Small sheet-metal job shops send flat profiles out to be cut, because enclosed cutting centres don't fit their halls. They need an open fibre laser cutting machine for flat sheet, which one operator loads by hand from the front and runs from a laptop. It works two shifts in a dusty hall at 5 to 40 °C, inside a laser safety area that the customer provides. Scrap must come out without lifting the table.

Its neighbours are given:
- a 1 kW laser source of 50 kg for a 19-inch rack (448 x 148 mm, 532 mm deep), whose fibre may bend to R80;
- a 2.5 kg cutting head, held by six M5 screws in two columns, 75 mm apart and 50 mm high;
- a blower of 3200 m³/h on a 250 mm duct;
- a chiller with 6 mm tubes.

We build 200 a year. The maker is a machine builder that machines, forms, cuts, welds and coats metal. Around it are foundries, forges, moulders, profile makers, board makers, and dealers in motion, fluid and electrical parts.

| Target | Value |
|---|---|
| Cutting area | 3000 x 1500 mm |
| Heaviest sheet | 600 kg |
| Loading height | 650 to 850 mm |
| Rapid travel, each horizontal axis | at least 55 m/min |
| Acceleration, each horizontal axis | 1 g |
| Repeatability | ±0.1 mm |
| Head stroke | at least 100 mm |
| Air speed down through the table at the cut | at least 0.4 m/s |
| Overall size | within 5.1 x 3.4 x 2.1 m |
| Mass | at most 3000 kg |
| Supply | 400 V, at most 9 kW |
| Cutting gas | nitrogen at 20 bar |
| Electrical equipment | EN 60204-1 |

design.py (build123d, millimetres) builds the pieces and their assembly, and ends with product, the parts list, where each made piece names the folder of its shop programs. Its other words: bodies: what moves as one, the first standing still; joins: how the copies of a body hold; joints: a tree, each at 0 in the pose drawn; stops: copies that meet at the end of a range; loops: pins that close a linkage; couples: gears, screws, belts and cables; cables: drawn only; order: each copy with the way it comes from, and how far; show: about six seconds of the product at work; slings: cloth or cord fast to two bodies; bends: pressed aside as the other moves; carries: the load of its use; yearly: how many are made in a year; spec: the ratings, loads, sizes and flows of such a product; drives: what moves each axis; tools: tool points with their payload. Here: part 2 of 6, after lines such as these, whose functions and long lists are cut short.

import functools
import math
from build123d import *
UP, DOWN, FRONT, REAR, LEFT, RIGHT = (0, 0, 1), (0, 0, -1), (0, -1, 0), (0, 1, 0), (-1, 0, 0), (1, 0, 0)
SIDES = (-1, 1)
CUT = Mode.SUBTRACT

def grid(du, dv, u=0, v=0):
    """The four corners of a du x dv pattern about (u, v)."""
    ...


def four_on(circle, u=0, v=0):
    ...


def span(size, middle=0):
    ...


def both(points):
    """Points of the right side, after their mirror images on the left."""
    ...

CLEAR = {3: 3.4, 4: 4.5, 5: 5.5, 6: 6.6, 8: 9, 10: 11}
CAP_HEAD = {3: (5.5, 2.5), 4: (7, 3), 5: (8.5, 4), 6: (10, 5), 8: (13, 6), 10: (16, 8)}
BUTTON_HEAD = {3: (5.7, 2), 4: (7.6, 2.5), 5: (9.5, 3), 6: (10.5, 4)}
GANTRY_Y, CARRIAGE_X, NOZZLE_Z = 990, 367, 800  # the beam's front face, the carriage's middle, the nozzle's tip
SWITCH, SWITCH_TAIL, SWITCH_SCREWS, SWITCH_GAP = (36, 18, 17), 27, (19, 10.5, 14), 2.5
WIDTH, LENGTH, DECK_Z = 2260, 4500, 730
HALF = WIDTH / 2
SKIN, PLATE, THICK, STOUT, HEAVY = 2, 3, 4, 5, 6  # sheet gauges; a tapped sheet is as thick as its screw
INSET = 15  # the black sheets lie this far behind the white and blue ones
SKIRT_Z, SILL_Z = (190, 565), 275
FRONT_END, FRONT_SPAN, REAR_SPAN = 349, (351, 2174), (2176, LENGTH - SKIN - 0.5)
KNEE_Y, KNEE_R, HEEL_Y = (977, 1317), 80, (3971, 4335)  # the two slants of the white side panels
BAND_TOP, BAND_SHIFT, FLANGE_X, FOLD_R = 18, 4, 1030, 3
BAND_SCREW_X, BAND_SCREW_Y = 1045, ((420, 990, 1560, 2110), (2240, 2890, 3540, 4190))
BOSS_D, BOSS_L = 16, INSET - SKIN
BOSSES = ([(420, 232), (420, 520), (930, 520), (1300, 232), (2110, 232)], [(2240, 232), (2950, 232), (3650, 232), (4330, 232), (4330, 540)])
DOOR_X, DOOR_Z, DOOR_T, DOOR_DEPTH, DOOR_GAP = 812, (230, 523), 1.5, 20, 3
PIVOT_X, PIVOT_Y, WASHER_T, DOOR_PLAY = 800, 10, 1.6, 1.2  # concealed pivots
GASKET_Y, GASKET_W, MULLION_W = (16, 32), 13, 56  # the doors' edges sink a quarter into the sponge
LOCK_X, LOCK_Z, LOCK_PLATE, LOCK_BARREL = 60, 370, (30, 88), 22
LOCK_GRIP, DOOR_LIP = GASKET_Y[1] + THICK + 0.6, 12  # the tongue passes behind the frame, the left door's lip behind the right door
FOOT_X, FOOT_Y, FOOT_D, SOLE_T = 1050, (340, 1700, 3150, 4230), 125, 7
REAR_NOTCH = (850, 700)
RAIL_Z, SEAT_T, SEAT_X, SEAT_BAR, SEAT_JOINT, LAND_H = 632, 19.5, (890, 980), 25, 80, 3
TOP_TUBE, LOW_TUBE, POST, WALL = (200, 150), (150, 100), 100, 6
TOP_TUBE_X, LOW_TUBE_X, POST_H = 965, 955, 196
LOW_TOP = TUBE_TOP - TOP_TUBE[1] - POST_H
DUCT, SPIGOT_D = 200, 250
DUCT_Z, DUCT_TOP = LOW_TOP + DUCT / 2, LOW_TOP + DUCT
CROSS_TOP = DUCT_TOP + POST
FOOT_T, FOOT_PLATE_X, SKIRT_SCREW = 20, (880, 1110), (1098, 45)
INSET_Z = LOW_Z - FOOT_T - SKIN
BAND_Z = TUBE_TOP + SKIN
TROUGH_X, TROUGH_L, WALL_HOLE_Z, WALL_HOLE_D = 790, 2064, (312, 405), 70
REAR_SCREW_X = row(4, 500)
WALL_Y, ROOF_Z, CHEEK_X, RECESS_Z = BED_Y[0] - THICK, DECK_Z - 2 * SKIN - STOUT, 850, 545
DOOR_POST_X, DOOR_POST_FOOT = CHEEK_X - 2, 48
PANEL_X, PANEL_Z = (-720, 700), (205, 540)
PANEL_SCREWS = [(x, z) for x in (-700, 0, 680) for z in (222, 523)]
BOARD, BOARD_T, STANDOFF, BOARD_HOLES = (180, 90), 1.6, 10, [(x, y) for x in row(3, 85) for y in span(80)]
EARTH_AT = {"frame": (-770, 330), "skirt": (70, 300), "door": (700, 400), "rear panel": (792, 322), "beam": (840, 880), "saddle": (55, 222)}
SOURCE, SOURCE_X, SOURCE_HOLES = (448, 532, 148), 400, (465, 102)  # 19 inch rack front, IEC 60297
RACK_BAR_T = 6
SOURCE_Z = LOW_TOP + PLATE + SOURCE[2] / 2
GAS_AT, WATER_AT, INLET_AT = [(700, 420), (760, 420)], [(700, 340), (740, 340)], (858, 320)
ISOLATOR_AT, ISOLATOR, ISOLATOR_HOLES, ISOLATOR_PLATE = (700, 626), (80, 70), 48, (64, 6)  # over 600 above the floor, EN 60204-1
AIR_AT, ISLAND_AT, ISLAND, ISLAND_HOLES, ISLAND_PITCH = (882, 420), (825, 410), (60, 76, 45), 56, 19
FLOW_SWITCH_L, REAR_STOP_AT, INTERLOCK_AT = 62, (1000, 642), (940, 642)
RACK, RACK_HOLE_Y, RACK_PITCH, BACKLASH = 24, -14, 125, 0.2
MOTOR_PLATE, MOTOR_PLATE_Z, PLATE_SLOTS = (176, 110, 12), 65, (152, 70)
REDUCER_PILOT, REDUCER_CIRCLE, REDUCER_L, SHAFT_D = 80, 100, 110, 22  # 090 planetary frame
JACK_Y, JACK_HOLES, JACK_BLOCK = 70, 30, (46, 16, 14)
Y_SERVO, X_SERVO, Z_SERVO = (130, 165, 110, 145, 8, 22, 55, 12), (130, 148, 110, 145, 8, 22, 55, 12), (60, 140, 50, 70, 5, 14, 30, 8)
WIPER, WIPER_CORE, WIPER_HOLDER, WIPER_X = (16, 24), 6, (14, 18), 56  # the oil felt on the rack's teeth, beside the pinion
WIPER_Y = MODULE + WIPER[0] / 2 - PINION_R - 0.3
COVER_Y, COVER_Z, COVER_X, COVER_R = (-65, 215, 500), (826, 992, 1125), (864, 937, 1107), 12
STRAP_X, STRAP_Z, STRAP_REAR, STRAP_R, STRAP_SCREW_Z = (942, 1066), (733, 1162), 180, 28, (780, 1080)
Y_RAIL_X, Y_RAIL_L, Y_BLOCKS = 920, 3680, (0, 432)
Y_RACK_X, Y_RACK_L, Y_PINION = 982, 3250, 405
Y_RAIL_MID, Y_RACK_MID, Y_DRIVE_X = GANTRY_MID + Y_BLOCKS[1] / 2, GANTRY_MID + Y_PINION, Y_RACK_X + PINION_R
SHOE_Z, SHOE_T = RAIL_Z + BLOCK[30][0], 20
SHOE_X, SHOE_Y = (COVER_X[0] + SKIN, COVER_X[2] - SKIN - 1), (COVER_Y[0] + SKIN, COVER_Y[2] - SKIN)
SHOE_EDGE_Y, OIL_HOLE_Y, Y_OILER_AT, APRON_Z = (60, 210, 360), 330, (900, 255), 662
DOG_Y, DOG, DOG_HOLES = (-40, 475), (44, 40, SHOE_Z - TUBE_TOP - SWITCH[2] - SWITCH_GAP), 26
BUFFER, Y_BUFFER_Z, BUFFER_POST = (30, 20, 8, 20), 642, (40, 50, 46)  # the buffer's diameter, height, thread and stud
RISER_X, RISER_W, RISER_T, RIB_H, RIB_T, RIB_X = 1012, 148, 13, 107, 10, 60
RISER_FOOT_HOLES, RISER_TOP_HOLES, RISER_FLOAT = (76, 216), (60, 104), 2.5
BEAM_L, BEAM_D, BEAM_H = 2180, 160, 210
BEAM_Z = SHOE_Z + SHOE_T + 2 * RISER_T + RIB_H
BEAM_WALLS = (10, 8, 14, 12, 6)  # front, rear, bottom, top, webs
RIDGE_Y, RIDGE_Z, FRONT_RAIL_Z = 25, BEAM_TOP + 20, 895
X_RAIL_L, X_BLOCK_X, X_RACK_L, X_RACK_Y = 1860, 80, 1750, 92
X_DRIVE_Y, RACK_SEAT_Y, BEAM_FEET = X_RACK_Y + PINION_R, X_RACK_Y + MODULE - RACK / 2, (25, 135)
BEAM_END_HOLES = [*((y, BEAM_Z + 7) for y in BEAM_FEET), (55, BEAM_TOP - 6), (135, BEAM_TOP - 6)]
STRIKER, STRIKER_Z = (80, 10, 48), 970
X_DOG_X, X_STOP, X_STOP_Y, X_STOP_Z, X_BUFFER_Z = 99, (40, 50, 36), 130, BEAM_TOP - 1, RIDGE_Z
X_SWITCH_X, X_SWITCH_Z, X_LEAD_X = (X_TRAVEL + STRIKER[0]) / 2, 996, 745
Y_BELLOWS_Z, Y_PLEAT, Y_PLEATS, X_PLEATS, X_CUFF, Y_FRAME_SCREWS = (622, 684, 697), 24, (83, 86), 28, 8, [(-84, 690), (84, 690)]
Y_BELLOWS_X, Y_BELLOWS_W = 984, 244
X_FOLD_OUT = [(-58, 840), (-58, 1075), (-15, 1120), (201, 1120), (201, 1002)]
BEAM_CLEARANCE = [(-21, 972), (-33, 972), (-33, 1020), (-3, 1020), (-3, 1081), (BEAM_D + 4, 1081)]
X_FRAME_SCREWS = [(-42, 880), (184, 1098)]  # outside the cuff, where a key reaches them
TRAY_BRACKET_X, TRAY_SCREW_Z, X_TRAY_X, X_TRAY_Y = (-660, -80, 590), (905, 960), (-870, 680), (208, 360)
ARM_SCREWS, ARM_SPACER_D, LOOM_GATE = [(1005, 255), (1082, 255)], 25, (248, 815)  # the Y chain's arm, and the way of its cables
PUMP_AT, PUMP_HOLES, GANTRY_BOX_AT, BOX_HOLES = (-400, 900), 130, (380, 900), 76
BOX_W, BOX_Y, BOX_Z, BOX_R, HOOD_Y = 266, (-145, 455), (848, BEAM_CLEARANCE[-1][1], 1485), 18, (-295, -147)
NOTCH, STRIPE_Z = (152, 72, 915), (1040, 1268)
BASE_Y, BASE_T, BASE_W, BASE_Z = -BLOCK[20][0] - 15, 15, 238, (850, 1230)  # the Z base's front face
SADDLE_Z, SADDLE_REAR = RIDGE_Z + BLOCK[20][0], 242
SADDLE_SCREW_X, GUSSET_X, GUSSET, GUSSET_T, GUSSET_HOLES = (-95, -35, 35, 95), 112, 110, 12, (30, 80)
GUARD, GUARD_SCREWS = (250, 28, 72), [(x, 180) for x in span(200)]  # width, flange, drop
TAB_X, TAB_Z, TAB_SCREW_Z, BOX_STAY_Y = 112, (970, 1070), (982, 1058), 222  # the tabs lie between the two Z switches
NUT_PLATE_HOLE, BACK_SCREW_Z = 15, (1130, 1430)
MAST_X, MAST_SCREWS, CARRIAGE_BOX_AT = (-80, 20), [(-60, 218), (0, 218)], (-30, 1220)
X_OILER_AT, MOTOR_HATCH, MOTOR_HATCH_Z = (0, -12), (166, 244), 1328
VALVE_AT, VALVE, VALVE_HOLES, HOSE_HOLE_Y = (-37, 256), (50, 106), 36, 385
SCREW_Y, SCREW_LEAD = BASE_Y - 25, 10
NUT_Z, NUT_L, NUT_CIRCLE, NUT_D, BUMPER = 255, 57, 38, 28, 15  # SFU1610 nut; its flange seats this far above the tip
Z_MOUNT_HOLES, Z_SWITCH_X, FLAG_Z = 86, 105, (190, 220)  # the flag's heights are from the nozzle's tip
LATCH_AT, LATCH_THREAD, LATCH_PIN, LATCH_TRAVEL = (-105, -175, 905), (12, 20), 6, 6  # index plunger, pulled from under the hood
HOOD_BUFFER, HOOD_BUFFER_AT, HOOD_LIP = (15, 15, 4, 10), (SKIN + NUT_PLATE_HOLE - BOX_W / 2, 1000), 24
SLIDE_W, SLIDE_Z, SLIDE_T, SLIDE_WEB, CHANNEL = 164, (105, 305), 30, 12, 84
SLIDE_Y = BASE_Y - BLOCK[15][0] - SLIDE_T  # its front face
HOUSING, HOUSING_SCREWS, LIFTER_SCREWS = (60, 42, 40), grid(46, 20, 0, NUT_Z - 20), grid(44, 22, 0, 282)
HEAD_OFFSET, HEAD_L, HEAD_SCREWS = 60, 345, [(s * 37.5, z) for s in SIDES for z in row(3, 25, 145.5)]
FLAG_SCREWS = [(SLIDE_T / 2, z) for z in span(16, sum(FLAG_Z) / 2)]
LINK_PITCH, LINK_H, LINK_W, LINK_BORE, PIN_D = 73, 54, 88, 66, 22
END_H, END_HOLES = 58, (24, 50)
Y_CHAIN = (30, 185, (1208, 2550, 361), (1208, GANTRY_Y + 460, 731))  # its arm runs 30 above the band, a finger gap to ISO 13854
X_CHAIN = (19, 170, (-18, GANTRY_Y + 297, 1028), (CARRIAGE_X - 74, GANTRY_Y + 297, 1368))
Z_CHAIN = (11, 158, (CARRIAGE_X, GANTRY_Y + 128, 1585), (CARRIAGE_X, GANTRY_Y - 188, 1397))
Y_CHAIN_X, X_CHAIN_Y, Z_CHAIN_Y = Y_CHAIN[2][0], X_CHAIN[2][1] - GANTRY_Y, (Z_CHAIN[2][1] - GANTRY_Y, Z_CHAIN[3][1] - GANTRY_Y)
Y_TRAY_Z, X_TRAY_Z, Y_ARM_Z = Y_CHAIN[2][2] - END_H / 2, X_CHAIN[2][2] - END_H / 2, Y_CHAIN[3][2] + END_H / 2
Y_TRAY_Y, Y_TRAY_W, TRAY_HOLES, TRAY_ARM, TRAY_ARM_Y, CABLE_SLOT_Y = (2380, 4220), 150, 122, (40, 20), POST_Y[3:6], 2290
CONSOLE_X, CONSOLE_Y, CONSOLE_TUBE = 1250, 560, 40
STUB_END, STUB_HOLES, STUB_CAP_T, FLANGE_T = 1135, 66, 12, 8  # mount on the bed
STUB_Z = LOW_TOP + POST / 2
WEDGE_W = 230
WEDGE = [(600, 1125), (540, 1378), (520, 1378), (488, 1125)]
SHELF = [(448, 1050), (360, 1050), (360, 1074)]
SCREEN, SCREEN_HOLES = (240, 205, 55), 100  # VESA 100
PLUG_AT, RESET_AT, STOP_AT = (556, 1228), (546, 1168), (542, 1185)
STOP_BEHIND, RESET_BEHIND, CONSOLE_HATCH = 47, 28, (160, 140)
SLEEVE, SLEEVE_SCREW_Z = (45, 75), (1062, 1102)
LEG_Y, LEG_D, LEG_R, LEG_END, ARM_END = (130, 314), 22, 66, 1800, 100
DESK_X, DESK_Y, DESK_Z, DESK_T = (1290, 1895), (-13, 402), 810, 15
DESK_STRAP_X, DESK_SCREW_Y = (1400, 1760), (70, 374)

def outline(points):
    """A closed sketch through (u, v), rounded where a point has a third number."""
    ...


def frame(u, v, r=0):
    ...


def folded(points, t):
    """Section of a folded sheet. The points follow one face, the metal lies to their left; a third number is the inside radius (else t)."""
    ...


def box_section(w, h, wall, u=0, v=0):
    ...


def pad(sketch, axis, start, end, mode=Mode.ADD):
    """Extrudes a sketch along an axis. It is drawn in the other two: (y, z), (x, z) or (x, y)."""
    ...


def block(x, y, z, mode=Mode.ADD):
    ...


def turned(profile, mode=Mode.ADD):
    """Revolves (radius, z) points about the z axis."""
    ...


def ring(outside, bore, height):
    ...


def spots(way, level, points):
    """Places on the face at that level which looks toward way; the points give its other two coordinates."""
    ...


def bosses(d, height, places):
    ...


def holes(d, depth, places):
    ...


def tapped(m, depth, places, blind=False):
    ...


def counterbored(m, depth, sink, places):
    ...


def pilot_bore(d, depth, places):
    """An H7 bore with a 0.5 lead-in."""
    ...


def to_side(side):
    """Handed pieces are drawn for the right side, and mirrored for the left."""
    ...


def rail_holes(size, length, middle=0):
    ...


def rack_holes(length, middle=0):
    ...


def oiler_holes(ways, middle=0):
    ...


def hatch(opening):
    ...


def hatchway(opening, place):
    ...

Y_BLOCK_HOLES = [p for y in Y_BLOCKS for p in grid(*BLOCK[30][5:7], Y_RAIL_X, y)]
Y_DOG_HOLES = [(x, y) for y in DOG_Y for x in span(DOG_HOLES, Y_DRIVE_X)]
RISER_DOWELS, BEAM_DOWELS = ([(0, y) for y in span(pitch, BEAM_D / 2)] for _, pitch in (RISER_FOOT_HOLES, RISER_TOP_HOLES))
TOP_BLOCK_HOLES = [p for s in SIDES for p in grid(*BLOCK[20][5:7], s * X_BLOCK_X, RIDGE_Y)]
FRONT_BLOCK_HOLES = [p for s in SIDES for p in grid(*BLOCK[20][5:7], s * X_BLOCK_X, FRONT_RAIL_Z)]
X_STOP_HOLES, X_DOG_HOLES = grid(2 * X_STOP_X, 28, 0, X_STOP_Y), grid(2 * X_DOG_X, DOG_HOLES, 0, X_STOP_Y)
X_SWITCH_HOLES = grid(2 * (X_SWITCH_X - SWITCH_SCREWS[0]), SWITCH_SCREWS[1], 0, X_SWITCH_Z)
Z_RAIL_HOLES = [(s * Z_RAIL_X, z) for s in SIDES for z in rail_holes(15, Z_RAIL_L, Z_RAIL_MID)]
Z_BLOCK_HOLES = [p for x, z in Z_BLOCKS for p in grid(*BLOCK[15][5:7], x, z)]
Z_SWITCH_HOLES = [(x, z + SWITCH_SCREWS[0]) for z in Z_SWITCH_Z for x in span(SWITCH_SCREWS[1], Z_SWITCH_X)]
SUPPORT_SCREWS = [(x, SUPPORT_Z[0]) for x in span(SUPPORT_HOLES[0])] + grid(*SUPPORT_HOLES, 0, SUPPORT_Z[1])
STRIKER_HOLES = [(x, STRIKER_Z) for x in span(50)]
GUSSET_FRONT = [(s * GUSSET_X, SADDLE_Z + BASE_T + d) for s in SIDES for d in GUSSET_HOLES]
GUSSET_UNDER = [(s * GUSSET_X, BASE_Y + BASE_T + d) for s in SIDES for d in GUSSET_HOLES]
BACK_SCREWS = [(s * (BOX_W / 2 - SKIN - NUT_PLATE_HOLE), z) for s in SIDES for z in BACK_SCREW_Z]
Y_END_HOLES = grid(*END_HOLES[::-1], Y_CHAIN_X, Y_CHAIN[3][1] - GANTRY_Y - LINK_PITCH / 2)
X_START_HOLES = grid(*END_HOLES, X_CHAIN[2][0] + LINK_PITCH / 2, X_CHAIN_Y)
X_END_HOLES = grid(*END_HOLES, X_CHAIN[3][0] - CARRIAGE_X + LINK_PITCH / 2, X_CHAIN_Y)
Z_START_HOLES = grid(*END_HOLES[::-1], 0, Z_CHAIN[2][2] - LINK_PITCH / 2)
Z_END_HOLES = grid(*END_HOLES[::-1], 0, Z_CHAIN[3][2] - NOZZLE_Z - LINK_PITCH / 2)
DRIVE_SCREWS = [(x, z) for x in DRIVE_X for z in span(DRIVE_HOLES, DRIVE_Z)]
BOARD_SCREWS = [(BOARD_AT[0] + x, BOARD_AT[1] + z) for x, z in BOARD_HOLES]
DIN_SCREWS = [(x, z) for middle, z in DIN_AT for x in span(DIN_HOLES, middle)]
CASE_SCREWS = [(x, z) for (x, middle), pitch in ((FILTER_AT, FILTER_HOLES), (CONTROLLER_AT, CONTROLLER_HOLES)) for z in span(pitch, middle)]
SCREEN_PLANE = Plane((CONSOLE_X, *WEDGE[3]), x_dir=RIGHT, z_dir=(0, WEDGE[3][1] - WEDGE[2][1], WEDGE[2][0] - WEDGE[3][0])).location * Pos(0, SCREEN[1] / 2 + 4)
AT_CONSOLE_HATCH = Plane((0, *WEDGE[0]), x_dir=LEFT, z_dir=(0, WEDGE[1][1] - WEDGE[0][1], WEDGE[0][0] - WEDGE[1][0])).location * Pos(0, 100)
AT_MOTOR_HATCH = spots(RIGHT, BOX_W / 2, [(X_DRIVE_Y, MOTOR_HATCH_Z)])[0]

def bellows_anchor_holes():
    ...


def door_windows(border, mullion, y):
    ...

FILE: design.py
def make_door_frame():
    y = (GASKET_Y[1], GASKET_Y[1] + THICK)
    with BuildPart() as plate:
        block(span(2 * (DOOR_POST_X - HEAVY)), y, DOOR_Z)
        door_windows(GASKET_W + 2, MULLION_W, y)
    return plate.part


def make_door_gasket():
    with BuildPart() as gasket:
        block(span(2 * DOOR_X - 1), GASKET_Y, (DOOR_Z[0] + 0.5, DOOR_Z[1] - 0.5))
        door_windows(GASKET_W + 0.5, GASKET_W, GASKET_Y)
    return gasket.part


def door(side):
    """A pan with four flanges; its origin is on the pivot. The right door shuts on the left one's lip, which is also that door's pull."""
    x = (DOOR_GAP / 2 - PIVOT_X, DOOR_X - DOOR_GAP - PIVOT_X)
    y, z = (-PIVOT_Y, DOOR_DEPTH - PIVOT_Y), (0, DOOR_Z[1] - DOOR_Z[0] - WASHER_T - DOOR_PLAY)
    relief = 2 * DOOR_T + 0.5
    meeting = [(x[0], y[1] - DOOR_T - 0.2)] if side > 0 else [(-DOOR_LIP - PIVOT_X, y[1] - DOOR_T), (x[0], y[1] - DOOR_T)]
    with BuildPart() as pan:
        pad(folded([*meeting, (x[0], y[0]), (x[1], y[0]), (x[1], y[1])], DOOR_T), "z", z[0] + relief, z[1] - relief)
        pad(folded([(y[1], z[1]), (y[0], z[1]), (y[0], z[0]), (y[1], z[0])], DOOR_T), "x", x[0] + relief, x[1] - relief)
        holes(6.3, z[1], [Pos(0, 0, z[1])])
        if side > 0:
            holes(LOCK_BARREL + 0.3, DOOR_T, spots(FRONT, y[0], [(LOCK_X - PIVOT_X, LOCK_Z - DOOR_Z[0] - WASHER_T)]))
        to_side(side)
    return pan.part


def make_left_door():
    return door(-1)


def make_right_door():
    return door(1)


def make_back_plate():
    def face(points):
        return spots(FRONT, 0, points)
    with BuildPart() as plate:
        pad(frame(PANEL_X, PANEL_Z, 5), "y", 0, STOUT)
        holes(7, STOUT, face(PANEL_SCREWS))
        tapped(5, STOUT, face(DRIVE_SCREWS))
        tapped(4, STOUT, face(DIN_SCREWS + CASE_SCREWS))
        tapped(3, STOUT, face(BOARD_SCREWS))
    return plate.part


def make_terminal_board():
    with BuildPart() as board:
        pad(frame(span(BOARD[0]), span(BOARD[1])), "z", 0, BOARD_T)
        holes(3.2, BOARD_T, spots(DOWN, 0, BOARD_HOLES))
    return board.part


# Side and rear cladding

FRONT_EDGE = [(FRONT_SPAN[1], SILL_Z), (KNEE_Y[1], SILL_Z, KNEE_R), (KNEE_Y[0], SKIRT_Z[1], KNEE_R), (FRONT_SPAN[0], SKIRT_Z[1])]
REAR_EDGE = [(REAR_SPAN[1], DECK_Z), (HEEL_Y[1], DECK_Z, 2 * SKIN), (HEEL_Y[0], SILL_Z, KNEE_R), (REAR_SPAN[0], SILL_Z)]


def stub_window():
    pad(frame(span(POST + 6, CONSOLE_Y), span(POST + 6, STUB_Z), 12), "x", -INSET - SKIN, 0, CUT)


def side_inset(side, rear):
    """The black sheet: it hangs on the top tube, hooks under the foot plates and carries the white panel. x = 0 is the outer skin."""
    ends = (FRONT_SPAN, REAR_SPAN)[rear]
    with BuildPart() as sheet:
        pad(folded([(-INSET - 30, INSET_Z), (-INSET, INSET_Z, FOLD_R), (-INSET, BAND_Z, FOLD_R), (FLANGE_X - HALF, BAND_Z)], SKIN), "y", *ends)
        holes(7, SKIN, spots(UP, BAND_Z, [(BAND_SCREW_X - HALF, y) for y in BAND_SCREW_Y[rear]]))
        holes(7, SKIN, spots(DOWN, INSET_Z, [(SKIRT_SCREW[0] - HALF, y + SKIRT_SCREW[1]) for y in FOOT_Y[2 * rear:2 * rear + 2]]))
        holes(7, SKIN, spots(RIGHT, -INSET, BOSSES[rear]))
        if side > 0 and rear:  # ways for the cables and the tray's arms
            holes(WALL_HOLE_D, SKIN, spots(RIGHT, -INSET, [(CABLE_SLOT_Y, Y_CHAIN[2][2])]))
            for y in TRAY_ARM_Y:
                pad(frame(span(TRAY_ARM[0] + 6, y), span(TRAY_ARM[1] + 6, Y_TRAY_Z - SKIN - TRAY_ARM[1] / 2), 2), "x", -INSET - SKIN, 0, CUT)
        elif side > 0:
            stub_window()
        to_side(side)
    return sheet.part


def side_panel(side, rear):
    ends = (FRONT_SPAN, REAR_SPAN)[rear]
    with BuildPart() as panel:
        pad(outline([(ends[0], SKIRT_Z[0] + 20), (ends[1], SKIRT_Z[0] + 20), *(FRONT_EDGE, REAR_EDGE)[rear]]), "x", -SKIN, 0)
        pad(folded([(0.5 - INSET, SKIRT_Z[0]), (0, SKIRT_Z[0]), (0, SKIRT_Z[0] + 20)], SKIN), "y", *ends)
        if side > 0 and not rear:
            stub_window()
        to_side(side)
    return panel.part


def side_band(side, rear):
    start, end = (FRONT_SPAN, REAR_SPAN)[rear]
    section = [(FLANGE_X - HALF, BAND_Z), (0, BAND_Z, FOLD_R), (0, DECK_Z, FOLD_R), (-BAND_TOP, DECK_Z)]
    with BuildPart() as band:
        pad(folded(section, SKIN), "y", start, end)
        if rear:  # its end follows the white panel's slant
            low, high = (HEEL_Y[1] - 2 - (DECK_Z - z) * (HEEL_Y[1] - HEEL_Y[0]) / (DECK_Z - SILL_Z) for z in (BAND_Z, DECK_Z - 6))
            pad(outline([(low, BAND_Z), (end, BAND_Z), (end, DECK_Z), (high, DECK_Z), (high, DECK_Z - 6), (low, BAND_Z + 6)]), "x", FLANGE_X - HALF, 0, CUT)
        with BuildSketch(Plane.XY.offset(BAND_Z)):  # slots, to set its lip 5 from the gantry's cover
            with Locations(*[(BAND_SCREW_X - HALF, y) for y in BAND_SCREW_Y[rear]]):
                SlotOverall(CLEAR[6] + 2 * BAND_SHIFT, CLEAR[6])
        extrude(amount=SKIN, mode=CUT)
        to_side(side)
    return band.part


def make_left_front_inset():
    return side_inset(-1, False)


def make_left_rear_inset():
    return side_inset(-1, True)


def make_right_front_inset():
    return side_inset(1, False)


def make_right_rear_inset():
    return side_inset(1, True)


def make_left_front_panel():
    return side_panel(-1, False)


def make_left_rear_panel():
    return side_panel(-1, True)


def make_right_front_panel():
    return side_panel(1, False)


def make_right_rear_panel():
    return side_panel(1, True)


def make_left_front_band():
    return side_band(-1, False)


def make_left_rear_band():
    return side_band(-1, True)


def make_right_front_band():
    return side_band(1, False)


def make_right_rear_band():
    return side_band(1, True)


def make_panel_boss():
    with BuildPart() as boss:
        bosses(BOSS_D, BOSS_L, [Pos()])
        tapped(6, BOSS_L, [Pos(0, 0, BOSS_L)])
    return boss.part


def make_front_panel_edge():
    with BuildPart() as strip:
        pad(folded([*FRONT_EDGE[:2], (*FRONT_EDGE[2][:2], KNEE_R - SKIN), FRONT_EDGE[3]], SKIN), "x", *span(BOSS_L - 0.5))
    return strip.part


def make_rear_panel_edge():
    with BuildPart() as strip:
        pad(folded([REAR_EDGE[0], REAR_EDGE[1][:2], *REAR_EDGE[2:]], SKIN), "x", *span(BOSS_L - 0.5))
    return strip.part


def make_rear_panel():
    x, z = REAR_NOTCH
    with BuildPart() as panel:
        pad(outline([(-HALF, INSET_Z, 3), (HALF, INSET_Z, 3), (HALF, DECK_Z, 3), (x, DECK_Z, 3), (x, z), (-x, z), (-x, DECK_Z, 3), (-HALF, DECK_Z, 3)]), "y", -SKIN, 0)
        holes(7, SKIN, spots(REAR, 0, [(x, z - POST / 2) for x in REAR_SCREW_X for z in (LOW_TOP, CROSS_TOP)]))
        pad(frame(span(DUCT - 2 * THICK), span(DUCT - 2 * THICK, DUCT_Z), 36), "y", -SKIN, 0, CUT)
        pad(frame(span(SOURCE[0] + 3, SOURCE_X), span(SOURCE[2] + 3, SOURCE_Z), 1), "y", -SKIN, 0, CUT)
        holes(7, SKIN, spots(REAR, 0, grid(*SOURCE_HOLES, SOURCE_X, SOURCE_Z)))
        holes(16.3, SKIN, spots(REAR, 0, [*GAS_AT, *WATER_AT, AIR_AT, INTERLOCK_AT]))
        holes(CLEAR[4], SKIN, spots(REAR, 0, [(ISLAND_AT[0], z) for z in span(ISLAND_HOLES, ISLAND_AT[1])]))
        holes(22.3, SKIN, spots(REAR, 0, both([REAR_STOP_AT])))
        holes(32.3, SKIN, spots(REAR, 0, [INLET_AT]))
        holes(12.5, SKIN, spots(REAR, 0, [ISOLATOR_AT]))
        holes(CLEAR[4], SKIN, spots(REAR, 0, grid(ISOLATOR_HOLES, ISOLATOR_HOLES, *ISOLATOR_AT)))
        holes(CLEAR[5], SKIN, spots(REAR, 0, bellows_anchor_holes()))
    return panel.part


def make_source_bar():
    with BuildPart() as bar:
        pad(frame((-7, 13), span(SOURCE_HOLES[1] + 24), 2), "y", *span(RACK_BAR_T))
        tapped(5, RACK_BAR_T, spots(REAR, RACK_BAR_T / 2, [(0, z) for z in span(SOURCE_HOLES[1])]))
    return bar.part


def make_duct_spigot():
    with BuildPart() as spigot:
        bosses(SPIGOT_D, 50, [Pos()])
        holes(SPIGOT_D - 2 * SKIN, 50, [Pos(0, 0, 50)])
    return spigot.part


# Console

def make_console_stub():
    with BuildPart() as stub:
        pad(box_section(POST, POST, WALL), "x", LOW_TUBE_X - POST / 2 - STUB_END, 0)
    return stub.part


def console_plate(t, hole):
    with BuildPart() as plate:
        pad(frame(span(POST), span(POST), 12), "x", 0, t)
        holes(28, t, spots(RIGHT, t, [(0, 0)]))
        holes(hole, t, spots(RIGHT, t, grid(STUB_HOLES, STUB_HOLES)))
    return plate.part


def make_stub_cap():
    return console_plate(STUB_CAP_T, 8)


def make_console_flange():
    return console_plate(FLANGE_T, CLEAR[8])


def make_console_spur():
    with BuildPart() as spur:
        pad(box_section(CONSOLE_TUBE, CONSOLE_TUBE, PLATE), "x", STUB_END + STUB_CAP_T + FLANGE_T - CONSOLE_X, -CONSOLE_TUBE / 2)
    return spur.part


def make_console_post():
    with BuildPart() as post:
        pad(box_section(CONSOLE_TUBE, CONSOLE_TUBE, PLATE), "z", -CONSOLE_TUBE, WEDGE[0][1] - HEAVY - STUB_Z)
        holes(25, PLATE, spots(LEFT, -CONSOLE_TUBE / 2, [(0, 3)]))
        tapped(5, PLATE, spots(FRONT, -CONSOLE_TUBE / 2, [(0, z - STUB_Z) for z in SLEEVE_SCREW_Z]))
    return post.part


def make_console_sleeve():
    """Slips over the post; y = 0 is the post's front face, on which its screws draw it."""
    (size, length), top = SLEEVE, WEDGE[0][1] - HEAVY
    with BuildPart() as sleeve:
        pad(box_section(size, size, SKIN, 0, size / 2 - SKIN), "z", top - length, top)
        holes(CLEAR[5], SKIN, spots(FRONT, -SKIN, [(0, z) for z in SLEEVE_SCREW_Z]))
    return sleeve.part


def make_console_head():
    with BuildPart() as head:
        pad(frame(span(WEDGE_W - 30), (-55, 30), 8), "z", -HEAVY, 0)  # spreads a push on the screen over the housing's floor
        holes(28, HEAVY, [Pos()])
    return head.part


def make_console_arm():
    with BuildPart() as arm:
        pad(box_section(CONSOLE_TUBE, CONSOLE_TUBE, PLATE), "y", ARM_END - CONSOLE_Y, -CONSOLE_TUBE / 2)
    return arm.part


def make_desk_leg():
    rise = DESK_Z - DESK_T - PLATE - LEG_D / 2 - STUB_Z - CONSOLE_TUBE / 2
    with BuildPart() as leg:
        with BuildLine(Plane.XZ):
            FilletPolyline((0, 0), (0, rise), (LEG_END - CONSOLE_X, rise), radius=LEG_R)
        with BuildSketch():
            Circle(LEG_D / 2)
            Circle(LEG_D / 2 - PLATE, mode=CUT)
        sweep()
    return leg.part


def make_desk_strap():
    with BuildPart() as strap:
        pad(frame(span(30), (DESK_SCREW_Y[0] - 15, DESK_SCREW_Y[1] + 15), 5), "z", -PLATE, 0)
        holes(4.6, PLATE, spots(UP, 0, [(0, y) for y in DESK_SCREW_Y]))
    return strap.part


def make_desk():
    with BuildPart() as desk:
        pad(frame((0, DESK_X[1] - DESK_X[0]), DESK_Y, 6), "z", 0, DESK_T)
        holes(3.2, 11, spots(DOWN, 0, [(x - DESK_X[0], y) for x in DESK_STRAP_X for y in DESK_SCREW_Y]))
    return desk.part


def make_console_front():
    with BuildPart() as front:
        pad(folded(WEDGE[1:] + SHELF, PLATE), "x", *span(WEDGE_W - 2 * SKIN))
        holes(CLEAR[4], PLATE, [Pos(-CONSOLE_X, 0) * SCREEN_PLANE * Pos(*p) for p in grid(SCREEN_HOLES, SCREEN_HOLES)])
        holes(50, PLATE, [Pos(-CONSOLE_X, 0) * SCREEN_PLANE * Pos(0, -40)])
    return front.part


def make_console_back():
    slope = (Vector(*WEDGE[1]) - Vector(*WEDGE[0])).normalized()
    top = Vector(*WEDGE[1]) - slope * (PLATE / slope.Y)
    with BuildPart() as back:
        pad(folded([(WEDGE[3][0] + PLATE + 0.5, WEDGE[3][1]), WEDGE[0], (top.X, top.Y)], SKIN), "x", *span(WEDGE_W - 2 * SKIN))
        holes(28, SKIN, spots(DOWN, WEDGE[0][1], [(0, CONSOLE_Y)]))
        hatchway(CONSOLE_HATCH, AT_CONSOLE_HATCH)
    return back.part


def make_console_hatch():  # for the buttons' nuts and terminals and the screen's screws
    return hatch(CONSOLE_HATCH)


def console_cheek(*openings):
    with BuildPart() as cheek:
        pad(outline([(*p, 2 * SKIN) for p in WEDGE]), "x", *span(SKIN))
        for d, place in openings:
            holes(d, SKIN, spots(RIGHT, SKIN / 2, [place]))
    return cheek.part


def make_left_console_cheek():
    return console_cheek((16, PLUG_AT), (16.2, RESET_AT))


def make_right_console_cheek():
    return console_cheek((22.3, STOP_AT))  # 22 mm stop button


# Gantry

def shoe(side):
    """Rides on the two Y blocks and carries beam seat, drive and cover. x = 0 is over the rail."""
    def top(points, x=0):
        return spots(UP, SHOE_T, [(u + x - Y_RAIL_X, v) for u, v in points])
    with BuildPart() as plate:
        pad(frame([x - Y_RAIL_X for x in SHOE_X], SHOE_Y, 4), "z", 0, SHOE_T)
        holes(REDUCER_PILOT + 8, SHOE_T, top([(Y_DRIVE_X, Y_PINION)]))
        holes(18, SHOE_T, top([(Y_RAIL_X, OIL_HOLE_Y)]))
        counterbored(8, SHOE_T, 9, top(Y_BLOCK_HOLES))
        counterbored(8, SHOE_T, 9, top(Y_DOG_HOLES))
        tapped(10, SHOE_T, top(grid(*RISER_FOOT_HOLES, RISER_X, BEAM_D / 2)))
        tapped(8, SHOE_T, top([*grid(*PLATE_SLOTS[::-1], Y_DRIVE_X, Y_PINION), (Y_DRIVE_X + WIPER_Y, Y_PINION - WIPER_X)]))
        tapped(4, 12, top([(Y_OILER_AT[0], y) for y in oiler_holes(3, Y_OILER_AT[1])]), blind=True)
        tapped(6, SHOE_T, top([(Y_DRIVE_X + JACK_Y, y) for y in span(JACK_HOLES, Y_PINION)]))
        tapped(5, 10, spots(LEFT, SHOE_X[0] - Y_RAIL_X, [(y, SHOE_T / 2) for y in SHOE_EDGE_Y]), blind=True)
        for way, y in zip((FRONT, REAR), SHOE_Y):  # the bellows' screws hold the end cover too
            tapped(5, 10, spots(way, y, [(Y_BELLOWS_X + x - Y_RAIL_X, z - SHOE_Z) for x, z in Y_FRAME_SCREWS]), blind=True)
        if side > 0:
            tapped(8, SHOE_T, top(ARM_SCREWS))
            holes(7.97, SHOE_T, top(RISER_DOWELS, RISER_X))  # reamed tight for ISO 2338 pins
        to_side(side)
    return plate.part


def make_left_shoe():
    return shoe(-1)


def make_right_shoe():
    return shoe(1)


def make_y_dog():
    with BuildPart() as dog:
        pad(frame(span(DOG[0]), span(DOG[1]), 2), "z", -DOG[2], 0)
        tapped(8, 17, spots(UP, 0, [(x, 0) for x in span(DOG_HOLES)]), blind=True)
    return dog.part


def make_seat_base():
    """Drawn with its milled sole upward. The right one is dowelled to its shoe; the left one floats to the rails' gauge before it is screwed down."""
    with BuildPart() as base:
        pad(frame(span(RISER_W), span(262, BEAM_D / 2), 6), "z", -RISER_T, 0)
        holes(10 + 2 * RISER_FLOAT, RISER_T, spots(UP, 0, grid(*RISER_FOOT_HOLES, 0, BEAM_D / 2)))
        holes(22, RISER_T, spots(UP, 0, grid(*RISER_TOP_HOLES, 0, BEAM_D / 2)))  # the beam's screws go in through these
        holes(8.03, RISER_T, spots(UP, 0, RISER_DOWELS))
    return base.part


def make_seat_rib():
    with BuildPart() as rib:
        pad(outline([(-35, 0), (BEAM_D + 35, 0), (BEAM_D - 10, RIB_H), (10, RIB_H)]), "x", *span(RIB_T))
    return rib.part


def make_seat_web():
    with BuildPart() as web:
        block(span(2 * RIB_X - RIB_T), span(RIB_T), (0, RIB_H))
    return web.part


def make_seat_top():
    with BuildPart() as top:
        pad(frame(span(RISER_W), (0, BEAM_D), 6), "z", -RISER_T, 0)
        holes(CLEAR[10], RISER_T, spots(UP, 0, grid(*RISER_TOP_HOLES, 0, BEAM_D / 2)))
        holes(7.97, RISER_T, spots(UP, 0, BEAM_DOWELS))  # reamed tight for ISO 2338 pins
    return top.part


def beam_section(stock=0):
    """Outline and voids of the extrusion, (y, z) from its front lower edge; stock stands on the seats until they are milled."""
    front, rear, bottom, top, web = BEAM_WALLS
    ridge, rail = RIDGE_Z - BEAM_Z, FRONT_RAIL_Z - BEAM_Z

    def seat(y, root, face):
        return [(y[0], root), (y[0], face), (y[1], face), (y[1], root)]
    rim = [(-52, 2), *(p for y in BEAM_FEET for p in seat(span(40, y), 2, -stock)), (BEAM_D, 2), (BEAM_D, BEAM_H - 1),
           *seat(span(-28, RACK_SEAT_Y), BEAM_H - 1, BEAM_H + stock), *seat(span(-30, RIDGE_Y), BEAM_H - 1, ridge + stock), (0, BEAM_H - 1)]
    if stock:
        rim += [(0, rail + 13), (-stock, rail + 13), (-stock, rail - 13), (0, rail - 13)]
    rim += [(0, 8), (-52, 8)]
    columns = [(front, (BEAM_D - web) / 2 - 20), ((BEAM_D + web) / 2 - 20, BEAM_D - rear)]
    floors = [(bottom, (BEAM_H - web) / 2), ((BEAM_H + web) / 2, BEAM_H - top)]
    rooms = [(y, z) for y in columns for z in floors] + [(span(14, RIDGE_Y), (BEAM_H - 5, ridge - top))]
    return rim, [[(y[0], z[0]), (y[1], z[0]), (y[1], z[1]), (y[0], z[1])] for y, z in rooms]


def make_beam():
    def face(way, level, points):
        return spots(way, level, [(u, z - BEAM_Z) for u, z in points])
    front, rear, bottom, top, _ = BEAM_WALLS
    rim, voids = beam_section()
    with BuildPart() as beam:
        pad(outline(rim), "x", *span(BEAM_L))
        for void in voids:
            pad(outline(void), "x", *span(BEAM_L), CUT)
        tapped(5, top, spots(UP, RIDGE_Z - BEAM_Z, [(x, RIDGE_Y) for x in rail_holes(20, X_RAIL_L)]))
        tapped(6, top, spots(UP, BEAM_H, [(x, X_RACK_Y + RACK_HOLE_Y) for x in rack_holes(X_RACK_L)]))
        tapped(5, front, face(FRONT, 0, [(x, FRONT_RAIL_Z) for x in rail_holes(20, X_RAIL_L)]))
        tapped(8, top, spots(UP, BEAM_H, X_STOP_HOLES))
        tapped(3, front, face(FRONT, 0, X_SWITCH_HOLES))
        holes(22, BEAM_D, face(FRONT, 0, [(s * X_LEAD_X, X_SWITCH_Z) for s in SIDES]))  # leads of the X switches
        holes(22, 8, spots(UP, 8, [(s * RISER_X + x, (BEAM_D - RISER_FOOT_HOLES[1]) / 2) for s in SIDES for x in span(RISER_FOOT_HOLES[0])]))  # way for the seats' screws
        tapped(10, bottom, spots(DOWN, 0, [p for s in SIDES for p in grid(*RISER_TOP_HOLES, s * RISER_X, BEAM_D / 2)]))
        holes(8.03, bottom, spots(DOWN, 0, both([(RISER_X, y) for _, y in BEAM_DOWELS])))
        tapped(6, rear, face(REAR, BEAM_D, [(x, z) for x in TRAY_BRACKET_X for z in TRAY_SCREW_Z] + [EARTH_AT["beam"]]))
        tapped(4, rear, face(REAR, BEAM_D, [(x, z) for (middle, z), pitch in ((PUMP_AT, PUMP_HOLES), (GANTRY_BOX_AT, BOX_HOLES)) for x in span(pitch, middle)]))
        for way in (LEFT, RIGHT):
            tapped(5, 12, face(way, way[0] * BEAM_L / 2, BEAM_END_HOLES), blind=True)
    return beam.part


def make_beam_end_plate():
    with BuildPart() as plate:
        pad(outline([(X_FOLD_OUT[0][0], BEAM_Z - 1), *X_FOLD_OUT[1:4], (X_FOLD_OUT[4][0], BEAM_Z - 1)]), "x", *span(THICK))
        holes(CLEAR[5], THICK, spots(RIGHT, THICK / 2, BEAM_END_HOLES))
        tapped(4, THICK, spots(RIGHT, THICK / 2, X_FRAME_SCREWS))
    return plate.part


def make_x_stop():
    length, width, height = X_STOP
    with BuildPart() as stop:
        pad(frame(span(length), span(width), 2), "z", 0, height)
        counterbored(8, height, 9, spots(UP, height, [(0, y - X_STOP_Y) for _, y in X_STOP_HOLES[:2]]))
        tapped(8, BUFFER[3] + 2, spots(LEFT, -length / 2, [(0, X_BUFFER_Z - X_STOP_Z)]), blind=True)
    return stop.part


def make_motor_plate():
    length, width, t = MOTOR_PLATE
    with BuildPart() as plate:
        with BuildSketch():
            RectangleRounded(length, width, 6)
            with GridLocations(*PLATE_SLOTS, 2, 2):
                SlotOverall(CLEAR[8] + 4, CLEAR[8], rotation=90, mode=CUT)  # the jack screw slides the pinion into mesh
        extrude(amount=t)
        pilot_bore(REDUCER_PILOT, t, [Pos(0, 0, t)])
        counterbored(6, t, 6.5, spots(DOWN, 0, four_on(REDUCER_CIRCLE)))
    return plate.part


def make_jack_block():
    length, width, height = JACK_BLOCK
    with BuildPart() as jack:
        pad(frame(span(length), span(width), 2), "z", 0, height)
        holes(CLEAR[6], height, spots(UP, height, [(x, 0) for x in span(JACK_HOLES)]))
        tapped(6, width, spots(REAR, width / 2, [(0, height / 2 + 1)]))
    return jack.part


def cover_profile(bottom, r):
    (front, step, rear), (_, low, top) = COVER_Y, COVER_Z
    return [(rear, bottom), (rear, low, r), (step, low, SKIN), (step, top, r), (front, top, r), (front, bottom)]


def cover_wrap(side):
    """Its seam stops 100 short of the two aprons, which spring onto the shoe's ends."""
    inner, upper, outer = (x - COVER_X[2] for x in COVER_X)
    with BuildPart() as wrap:
        pad(folded(cover_profile(APRON_Z, COVER_R - SKIN), SKIN), "x", inner, outer - SKIN)
        block((inner, upper), COVER_Y[::2], COVER_Z[::2], CUT)
        for way, y in ((FRONT, COVER_Y[0]), (REAR, COVER_Y[2])):
            holes(CLEAR[6], SKIN, spots(way, y, [(Y_BELLOWS_X + x - COVER_X[2], z) for x, z in Y_FRAME_SCREWS]))
        holes(CLEAR[6], SKIN, spots(FRONT, COVER_Y[0], [(sum(STRAP_X) / 2 - COVER_X[2], z) for z in STRAP_SCREW_Z]))
        to_side(side)
    return wrap.part


def make_left_cover_wrap():
    return cover_wrap(-1)


def make_right_cover_wrap():
    return cover_wrap(1)


def cover_side(slot):
    with BuildPart() as plate:
        pad(outline(cover_profile(SHOE_Z, COVER_R)), "x", *span(SKIN))
        if slot:  # it lifts off over the cables and the chain's arm
            pad(frame(span(88, LOOM_GATE[0]), (RAIL_Z, LOOM_GATE[1] + 40), 25), "x", *span(SKIN), CUT)
    return plate.part


def make_left_cover_side():
    return cover_side(False)


def make_right_cover_side():
    return cover_side(True)


def inner_cover(side):
    step = COVER_X[1] - COVER_X[0]
    with BuildPart() as cover:
        pad(folded([(step, COVER_Z[1] - COVER_R), (step, COVER_Z[0]), (0, COVER_Z[0]), (0, SHOE_Z)], SKIN), "y", SHOE_Y[0] + 1, SHOE_Y[1] - 1)
        block((step - 2 * SKIN, step + SKIN), (SHOE_Y[0], 325), (COVER_Z[0] - SKIN, COVER_Z[1]), CUT)  # beam and cables pass here
        holes(14.5, SKIN, spots(UP, COVER_Z[0], [(x - COVER_X[0], y) for x, y in Y_BLOCK_HOLES if x < Y_RAIL_X]))  # for the driver
        holes(CLEAR[5], SKIN, spots(LEFT, 0, [(y, SHOE_Z + SHOE_T / 2) for y in SHOE_EDGE_Y]))
        to_side(side)
    return cover.part


def make_left_inner_cover():
    return inner_cover(-1)


def make_right_inner_cover():
    return inner_cover(1)


def make_cover_arch():
    front = COVER_Y[0] - BOSS_L - PLATE
    with BuildPart() as arch:
        section = [(STRAP_REAR, COVER_Z[2]), (STRAP_REAR, STRAP_Z[1], STRAP_R - PLATE), (front, STRAP_Z[1], STRAP_R - PLATE), (front, STRAP_Z[0])]
        pad(folded(section, PLATE), "x", *span(STRAP_X[1] - STRAP_X[0]))
    return arch.part


def make_y_chain_arm():
    (root, middle), (inner, outer), neck = ARM_SCREWS[0], span(LINK_W, Y_CHAIN_X), COVER_X[2] + 5
    near, far = span(60, middle), span(70, Y_CHAIN[3][1] - GANTRY_Y - LINK_PITCH / 2)
    corners = [(root - 20, near[0]), (inner, near[0]), (inner, far[0]), (outer, far[0]), (outer, far[1]), (neck, far[1]), (neck, near[1]), (root - 20, near[1])]
    with BuildPart() as arm:
        pad(outline([(x - COVER_X[2], y, 8) for x, y in corners]), "z", 0, HEAVY)
        for m, points in ((5, Y_END_HOLES), (8, ARM_SCREWS)):
            holes(CLEAR[m], HEAVY, spots(DOWN, 0, [(x - COVER_X[2], y) for x, y in points]))
    return arm.part


def make_arm_spacer():
    return ring(ARM_SPACER_D, CLEAR[8], Y_ARM_Z - SHOE_Z - SHOE_T)

def make_x_chain_tray():
    front, rear = X_TRAY_Y
    with BuildPart() as tray:
        pad(folded([(front, 38), (front, -SKIN), (rear, -SKIN), (rear, 38)], SKIN), "x", *X_TRAY_X)
        holes(CLEAR[5], SKIN, spots(UP, 0, X_START_HOLES))
    return tray.part


def make_tray_bracket():
    top = X_TRAY_Z - SKIN
    with BuildPart() as bracket:
        pad(folded([(X_TRAY_Y[1] - BEAM_D - 10, 0), (0, 0), (0, TRAY_SCREW_Z[0] - 15 - top)], THICK), "x", *span(80))
        holes(CLEAR[6], THICK, spots(FRONT, 0, [(0, z - top) for z in TRAY_SCREW_Z]))
    return bracket.part


# Carriage

def make_saddle():
    def top(points):
        return spots(UP, BASE_T, points)
    with BuildPart() as saddle:
        pad(frame(span(BASE_W), (BASE_Y + BASE_T, SADDLE_REAR), 2), "z", 0, BASE_T)
        holes(REDUCER_PILOT + 8, BASE_T, top([(0, X_DRIVE_Y)]))
        holes(36, BASE_T, top([(0, RIDGE_Y)]))  # oil lines
        counterbored(5, BASE_T, 8, top(TOP_BLOCK_HOLES))
        counterbored(8, BASE_T, 9, top(X_DOG_HOLES))
        tapped(8, BASE_T, top([*grid(*PLATE_SLOTS, 0, X_DRIVE_Y), (WIPER_X, X_DRIVE_Y + WIPER_Y)]))
        tapped(4, BASE_T, top([(x, X_OILER_AT[1]) for x in oiler_holes(5, X_OILER_AT[0])]))
        tapped(6, BASE_T, top([(x, X_DRIVE_Y + JACK_Y) for x in span(JACK_HOLES)] + MAST_SCREWS + GUARD_SCREWS + [EARTH_AT["saddle"]]))
        counterbored(5, BASE_T, 6, spots(DOWN, 0, GUSSET_UNDER))
        tapped(6, 14, spots(FRONT, BASE_Y + BASE_T, [(x, BASE_T / 2) for x in SADDLE_SCREW_X]), blind=True)
        for way in (LEFT, RIGHT):
            tapped(6, 14, spots(way, way[0] * BASE_W / 2, [(BOX_STAY_Y, BASE_T / 2)]), blind=True)
    return saddle.part


def make_pinion_guard():  # closes the gap between saddle and beam from behind
    (width, flange, drop), face = GUARD, BEAM_D + 4
    with BuildPart() as guard:
        pad(folded([(face + flange, 0), (face, 0), (face, -drop)], SKIN), "x", *span(width))
        holes(7, SKIN, spots(UP, 0, GUARD_SCREWS))
    return guard.part


def make_gusset():
    with BuildPart() as gusset:
        pad(outline([(0, 0), (GUSSET, 0), (GUSSET, 20), (20, GUSSET), (0, GUSSET)]), "x", *span(GUSSET_T))
        for way in (FRONT, DOWN):
            tapped(5, 13, spots(way, 0, [(0, d) for d in GUSSET_HOLES]), blind=True)
    return gusset.part


def make_z_base():
    def front(points):
        return spots(FRONT, 0, [(x, z - BASE_Z[0]) for x, z in points])
    height = BASE_Z[1] - BASE_Z[0]
    with BuildPart() as base:
        pad(frame(span(BASE_W), (0, height), 4), "y", 0, BASE_T)
        counterbored(5, BASE_T, 8, front(FRONT_BLOCK_HOLES))
        counterbored(5, BASE_T, 6, front(GUSSET_FRONT))
        counterbored(6, BASE_T, 7, front([(x, SADDLE_Z + BASE_T / 2) for x in SADDLE_SCREW_X] + STRIKER_HOLES))
        tapped(4, BASE_T, front(Z_RAIL_HOLES))
        tapped(6, BASE_T, front(SUPPORT_SCREWS))
        tapped(5, BASE_T, front([(s * TAB_X, z) for s in SIDES for z in TAB_SCREW_Z]))
        tapped(3, 9, front(Z_SWITCH_HOLES), blind=True)
        tapped(6, 14, spots(UP, height, [(x, BASE_T / 2) for x in span(Z_MOUNT_HOLES)]), blind=True)
    return base.part


def make_x_striker():  # passes 3 from the switches' eyes
    (length, t, height), top = STRIKER, X_SWITCH_Z + SWITCH[1] / 2 - STRIKER_Z
    with BuildPart() as striker:
        pad(frame(span(length), (top - height, top), 2), "y", 0, t)
        tapped(6, t, spots(FRONT, 0, [(x, 0) for x, _ in STRIKER_HOLES]))
    return striker.part


def make_z_motor_mount():
    with BuildPart() as mount:
        pad(frame(span(104), (-31, BASE_Y + BASE_T - SCREW_Y), 4), "z", 0, BASE_T)
        pilot_bore(Z_SERVO[2], BASE_T, [Pos(0, 0, BASE_T)])
        tapped(5, BASE_T, spots(UP, BASE_T, four_on(Z_SERVO[3])))
        counterbored(6, BASE_T, 7, spots(UP, BASE_T, [(x, BASE_Y + BASE_T / 2 - SCREW_Y) for x in span(Z_MOUNT_HOLES)]))
    return mount.part


def make_nut_housing():
    width, depth, height = HOUSING
    with BuildPart() as housing:
        pad(frame(span(width), span(depth), 2), "z", -height, 0)
        pilot_bore(NUT_D, height, [Pos()])
        tapped(5, 12, spots(UP, 0, four_on(NUT_CIRCLE)), blind=True)
        tapped(5, 12, spots(FRONT, -depth / 2, [(x, z - NUT_Z) for x, z in HOUSING_SCREWS]), blind=True)
    return housing.part


def make_z_slide():
    with BuildPart() as slide:
        pad(frame(span(SLIDE_W), SLIDE_Z, 4), "y", 0, SLIDE_T)
        block(span(CHANNEL), (SLIDE_WEB, SLIDE_T), SLIDE_Z, CUT)
        counterbored(4, SLIDE_T, 9.5, spots(FRONT, 0, Z_BLOCK_HOLES))
        counterbored(5, SLIDE_WEB, 6, spots(FRONT, 0, HOUSING_SCREWS))
        tapped(5, SLIDE_WEB, spots(FRONT, 0, HEAD_SCREWS + LIFTER_SCREWS))  # the head's 75 x 50 six-hole face
        tapped(4, 8, spots(RIGHT, SLIDE_W / 2, FLAG_SCREWS), blind=True)
    return slide.part


def make_z_flag():
    face = BASE_Y - SWITCH[2] - SWITCH_GAP - SLIDE_Y
    with BuildPart() as flag:
        pad(folded([(Z_SWITCH_X + (SWITCH[1] - SLIDE_W) / 2, face), (0, face), (0, 6)], SKIN), "z", *FLAG_Z)
        holes(CLEAR[4], SKIN, spots(LEFT, 0, FLAG_SCREWS))
    return flag.part


def make_chain_lifter():
    face, top = Z_CHAIN_Y[1] + END_H / 2 + PLATE - SLIDE_Y, Z_CHAIN[3][2] - NOZZLE_Z - 14
    with BuildPart() as lifter:
        pad(folded([(0, 260), (0, 470), (face, 470 - face), (face, top)], PLATE), "x", *span(84))
        holes(CLEAR[5], PLATE, spots(REAR, 0, LIFTER_SCREWS) + spots(REAR, face, Z_END_HOLES))
    return lifter.part


def make_chain_mast():
    top = X_CHAIN[3][2] - END_H / 2 - SADDLE_Z - BASE_T
    with BuildPart() as mast:
        pad(folded([(207, 0), (SADDLE_REAR, 0), (SADDLE_REAR, top - THICK), (X_CHAIN_Y + 48, top - THICK)], THICK), "x", *MAST_X)
        holes(CLEAR[6], THICK, spots(DOWN, 0, MAST_SCREWS))
        holes(CLEAR[5], THICK, spots(UP, top, X_END_HOLES))
        tapped(4, THICK, spots(REAR, SADDLE_REAR, [(x, CARRIAGE_BOX_AT[1] - SADDLE_Z - BASE_T) for x in span(BOX_HOLES, CARRIAGE_BOX_AT[0])]))
    return mast.part


def arch(bottom, inset=0):
    """The carriage box seen from the front."""
    x, top = BOX_W / 2 - inset, BOX_Z[2] - inset
    return [(x, bottom), (x, top, BOX_R - SKIN), (-x, top, BOX_R - SKIN), (-x, bottom)]


def make_carriage_box():
    low, step, top = BOX_Z
    with BuildPart() as box:
        pad(folded(arch(low), SKIN), "y", *BOX_Y)
        under = [(BEAM_CLEARANCE[0][0], low), *BEAM_CLEARANCE[:-1], (BOX_Y[1], step), (BOX_Y[1], low)]
        pad(outline(under), "x", *span(BOX_W), CUT)
        pad(frame(span(LINK_W + 10, X_CHAIN_Y), (X_CHAIN[3][2] - 48, X_CHAIN[3][2] + 37), 3), "x", -BOX_W / 2, 0, CUT)
        pad(frame(span(LINK_W), (Z_CHAIN_Y[0] - 28, 208), 10), "z", top - SKIN, top, CUT)
        holes(CLEAR[4], SKIN, spots(UP, top, [(x, VALVE_AT[1]) for x in span(VALVE_HOLES, VALVE_AT[0])]))
        holes(16, SKIN, spots(UP, top, [(VALVE_AT[0], HOSE_HOLE_Y)]))
        hatchway(MOTOR_HATCH, AT_MOTOR_HATCH)
        for way in (LEFT, RIGHT):
            holes(CLEAR[5], SKIN, spots(way, way[0] * BOX_W / 2, X_FRAME_SCREWS))
            holes(7, SKIN, spots(way, way[0] * BOX_W / 2, [(BOX_STAY_Y, SADDLE_Z + BASE_T / 2)]))
    return box.part


def make_motor_hatch():  # the X motor and its reducer come out here, and the fibre stays plugged in
    return hatch(MOTOR_HATCH)


def make_box_back():  # comes off for the X drive's screws and the plugs
    with BuildPart() as back:
        pad(outline(arch(BOX_Z[1], SKIN / 2)), "y", 0, SKIN)
        holes(4.8, SKIN, spots(FRONT, 0, BACK_SCREWS))
    return back.part


def make_box_spacer():
    return ring(BOSS_D, 7, (BOX_W - BASE_W) / 2 - SKIN)


def make_box_tab():
    wall, (low, top) = BOX_W / 2 - SKIN - TAB_X, [z - TAB_SCREW_Z[0] for z in TAB_Z]
    with BuildPart() as tab:
        pad(outline([(-12, low, 3), (wall, low), (wall, top), (-12, top, 3)]), "y", *span(PLATE))
        holes(CLEAR[5], PLATE, spots(REAR, PLATE / 2, [(0, z - TAB_SCREW_Z[0]) for z in TAB_SCREW_Z]))
    return tab.part


def make_nut_plate():
    with BuildPart() as plate:
        pad(outline([(-11, -12, 3), (NUT_PLATE_HOLE, -12), (NUT_PLATE_HOLE, 12), (-11, 12, 3)]), "z", 0, THICK)
        tapped(4, THICK, [Pos(0, 0, THICK)])
    return plate.part


def make_latch_tab():
    wall, edge = SKIN - BOX_W / 2 - LATCH_AT[0], BOX_Y[0] + SKIN - LATCH_AT[1]
    with BuildPart() as tab:
        pad(outline([(wall, edge + 35), (wall, edge), (-15, edge, 3), (-15, -15, 6), (15, -15, 6), (15, edge + 15, 6)]), "z", 0, THICK)
        holes(LATCH_THREAD[0] + 0.5, THICK, [Pos(0, 0, THICK)])  # the plunger is set to its keeper before the nut is tightened
    return tab.part


def make_keeper_tab():  # its ramp pushes the plunger down as the hood shuts
    wall = SKIN - BOX_W / 2 - LATCH_AT[0]
    with BuildPart() as tab:
        pad(outline([(wall, -18), (12, -18, 6), (12, 12), (wall, 12)]), "z", 0, PLATE)
        pad(folded([(0, 0), (20, 0), (40, 8)], PLATE), "x", *span(24))
        holes(LATCH_PIN + 0.6, PLATE, [Pos(0, 0, PLATE)])
    return tab.part


def make_z_chain_bracket():
    x, height = LINK_W / 2 + 9, 83
    with BuildPart() as bracket:
        pad(folded([(-x, 95), (-x, -PLATE), (x, -PLATE), (x, 95)], PLATE), "z", 0, height)
        pad(outline([(22, height), (95, 8), (95, height)]), "x", -x, x, CUT)
        holes(CLEAR[5], PLATE, spots(REAR, 0, [(x, z - BOX_Z[2]) for x, z in Z_START_HOLES]))
    return bracket.part


def hood_arch(inset=0):
    """The hood seen from the front, with its lower edges rolled in."""
    bottom, lip = BOX_Z[0] + inset, BOX_W / 2 - HOOD_LIP
    return [(lip, bottom), *((*corner[:2], BOX_R - SKIN) for corner in arch(bottom, inset)), (-lip, bottom)]


def make_hood_wrap():
    with BuildPart() as hood:
        pad(folded(hood_arch(), SKIN), "y", *HOOD_Y)
        pad(frame(span(LINK_W + 40), (Z_CHAIN_Y[1] - 40, 0), 6), "z", BOX_Z[2] - SKIN, BOX_Z[2], CUT)  # the hood swings clear of the Z chain
    return hood.part


def make_hood_front():
    (wide, narrow, top), bottom = NOTCH, BOX_Z[0] + SKIN
    with BuildPart() as front:
        pad(outline(hood_arch(SKIN)[1:-1] + [(-wide / 2, bottom, 8), (-narrow / 2, top, 15), (narrow / 2, top, 15), (wide / 2, bottom, 8)]), "y", 0, SKIN)
    return front.part


def make_hood_stripe():
    with BuildPart() as stripe:
        pad(frame(span(12), (0, STRIPE_Z[1] - STRIPE_Z[0]), 2), "y", -SKIN, 0)
    return stripe.part


# Bought: fasteners

def hexagon(across):
    return outline([(across / math.sqrt(3) * math.cos(k * math.pi / 3), across / math.sqrt(3) * math.sin(k * math.pi / 3)) for k in range(6)])


def shank(m, length):
    tip = min(0.12 * m, 0.6)
    return [(0, -length), (m / 2 - tip, -length), (m / 2, tip - length), (m / 2, 0)]


@functools.cache
def make_cap_screw(m, length):
    d, key = CAP_HEAD[m]
    with BuildPart() as screw:
        turned(shank(m, length) + [(d / 2, 0), (d / 2, 0.9 * m), (d / 2 - 0.1 * m, m), (0, m)])
        pad(hexagon(key), "z", 0.45 * m, m, CUT)
    return screw.part


@functools.cache
def make_button_screw(m, length):
    (d, key), height = BUTTON_HEAD[m], 0.55 * m
    with BuildPart() as screw:
        turned(shank(m, length) + [(d / 2, 0), (d / 2, 0.25 * height), (0.33 * d, height), (0, height)])
        pad(hexagon(key), "z", 0.35 * height, height, CUT)
    return screw.part


def make_jack_screw():
    with BuildPart() as screw:
        turned(shank(6, 30) + [(0, 0)])
        pad(hexagon(3), "z", -3.5, 0, CUT)
    return screw.part


def make_desk_screw():
    with BuildPart() as screw:
        turned([(0, -13), (0.4, -13), (2.1, -9.6), (2.1, 0), (4, 0), (4, 2), (2.6, 3.5), (0, 3.5)])
        block(span(4), span(1), (1.6, 3.5), CUT)
        block(span(1), span(4), (1.6, 3.5), CUT)
    return screw.part


def nut(m, across, height):
    with BuildPart() as part:
        pad(hexagon(across), "z", 0, height)
        tapped(m, height, [Pos(0, 0, height)])
    return part.part


def make_jack_nut():
    return nut(6, 10, 5.2)


def make_bellows_nut():
    with BuildPart() as part:
        add(nut(5, 8, 4.7))
        turned([(2.5, 4.7), (3.75, 4.7), (3.2, 6.2), (2.5, 6.2)])
    return part.part


def make_latch_nut():
    return nut(LATCH_THREAD[0], 18, 6)


def make_rod_nut():
    return nut(10, 16, 5)


def make_foot_nut():
    return nut(20, 30, 18)


def make_bulkhead_nut():
    return nut(16, 20, 5)


def make_barrel_nut():
    return nut(22, 27, 5)


def make_gland_nut():
    return nut(32, 38, 6)


def make_bearing_nut():
    return nut(12, 19, 12)


def pin(d, length):
    with BuildPart() as part:
        bosses(d, length, [Pos()])
        chamfer(part.edges().filter_by(GeomType.CIRCLE), d / 10)
    return part.part


def make_seat_dowel():
    return pin(8, 24)


def make_door_pin():
    return pin(6, 12)


def make_slot_washer():
    return ring(16, 8.4, WASHER_T)


def make_seat_washer():
    return ring(28, 10.5, THICK)


def make_door_washer():
    return ring(12, 6.4, WASHER_T)


def make_z_bumper():
    return ring(27, 19, BUMPER)


def make_standoff():
    with BuildPart() as part:
        pad(hexagon(5.5), "z", 0, STANDOFF)
        turned(shank(3, 6) + [(0, 0)])
        tapped(3, 7, [Pos(0, 0, STANDOFF)])
    return part.part


def grommet(hole, bore, t):
    r, lip = hole / 2, hole / 2 + 3
    with BuildPart() as part:
        turned([(bore / 2, 2), (lip, 2), (lip, 0), (r, 0), (r, -t), (r + 1, -t), (r + 1, -t - 2), (bore / 2, -t - 2)])
    return part.part


def entry_grommet(level):
    """A closed grommet in the cabinet's wall, pierced for each cable that passes it."""
    with BuildPart() as part:
        add(grommet(WALL_HOLE_D, 0, THICK))
        for run in CABLES:
            for (_, (x, y, z), _), (_, onward, _) in zip(run["through"], run["through"][1:]):
                if (y < WALL_Y) != (onward[1] < WALL_Y) and math.dist((x, z), (TROUGH_X, level)) < WALL_HOLE_D / 2:
                    holes(run["d"], THICK + 4, [Pos(x - TROUGH_X, z - level, 2)])
    return part.part
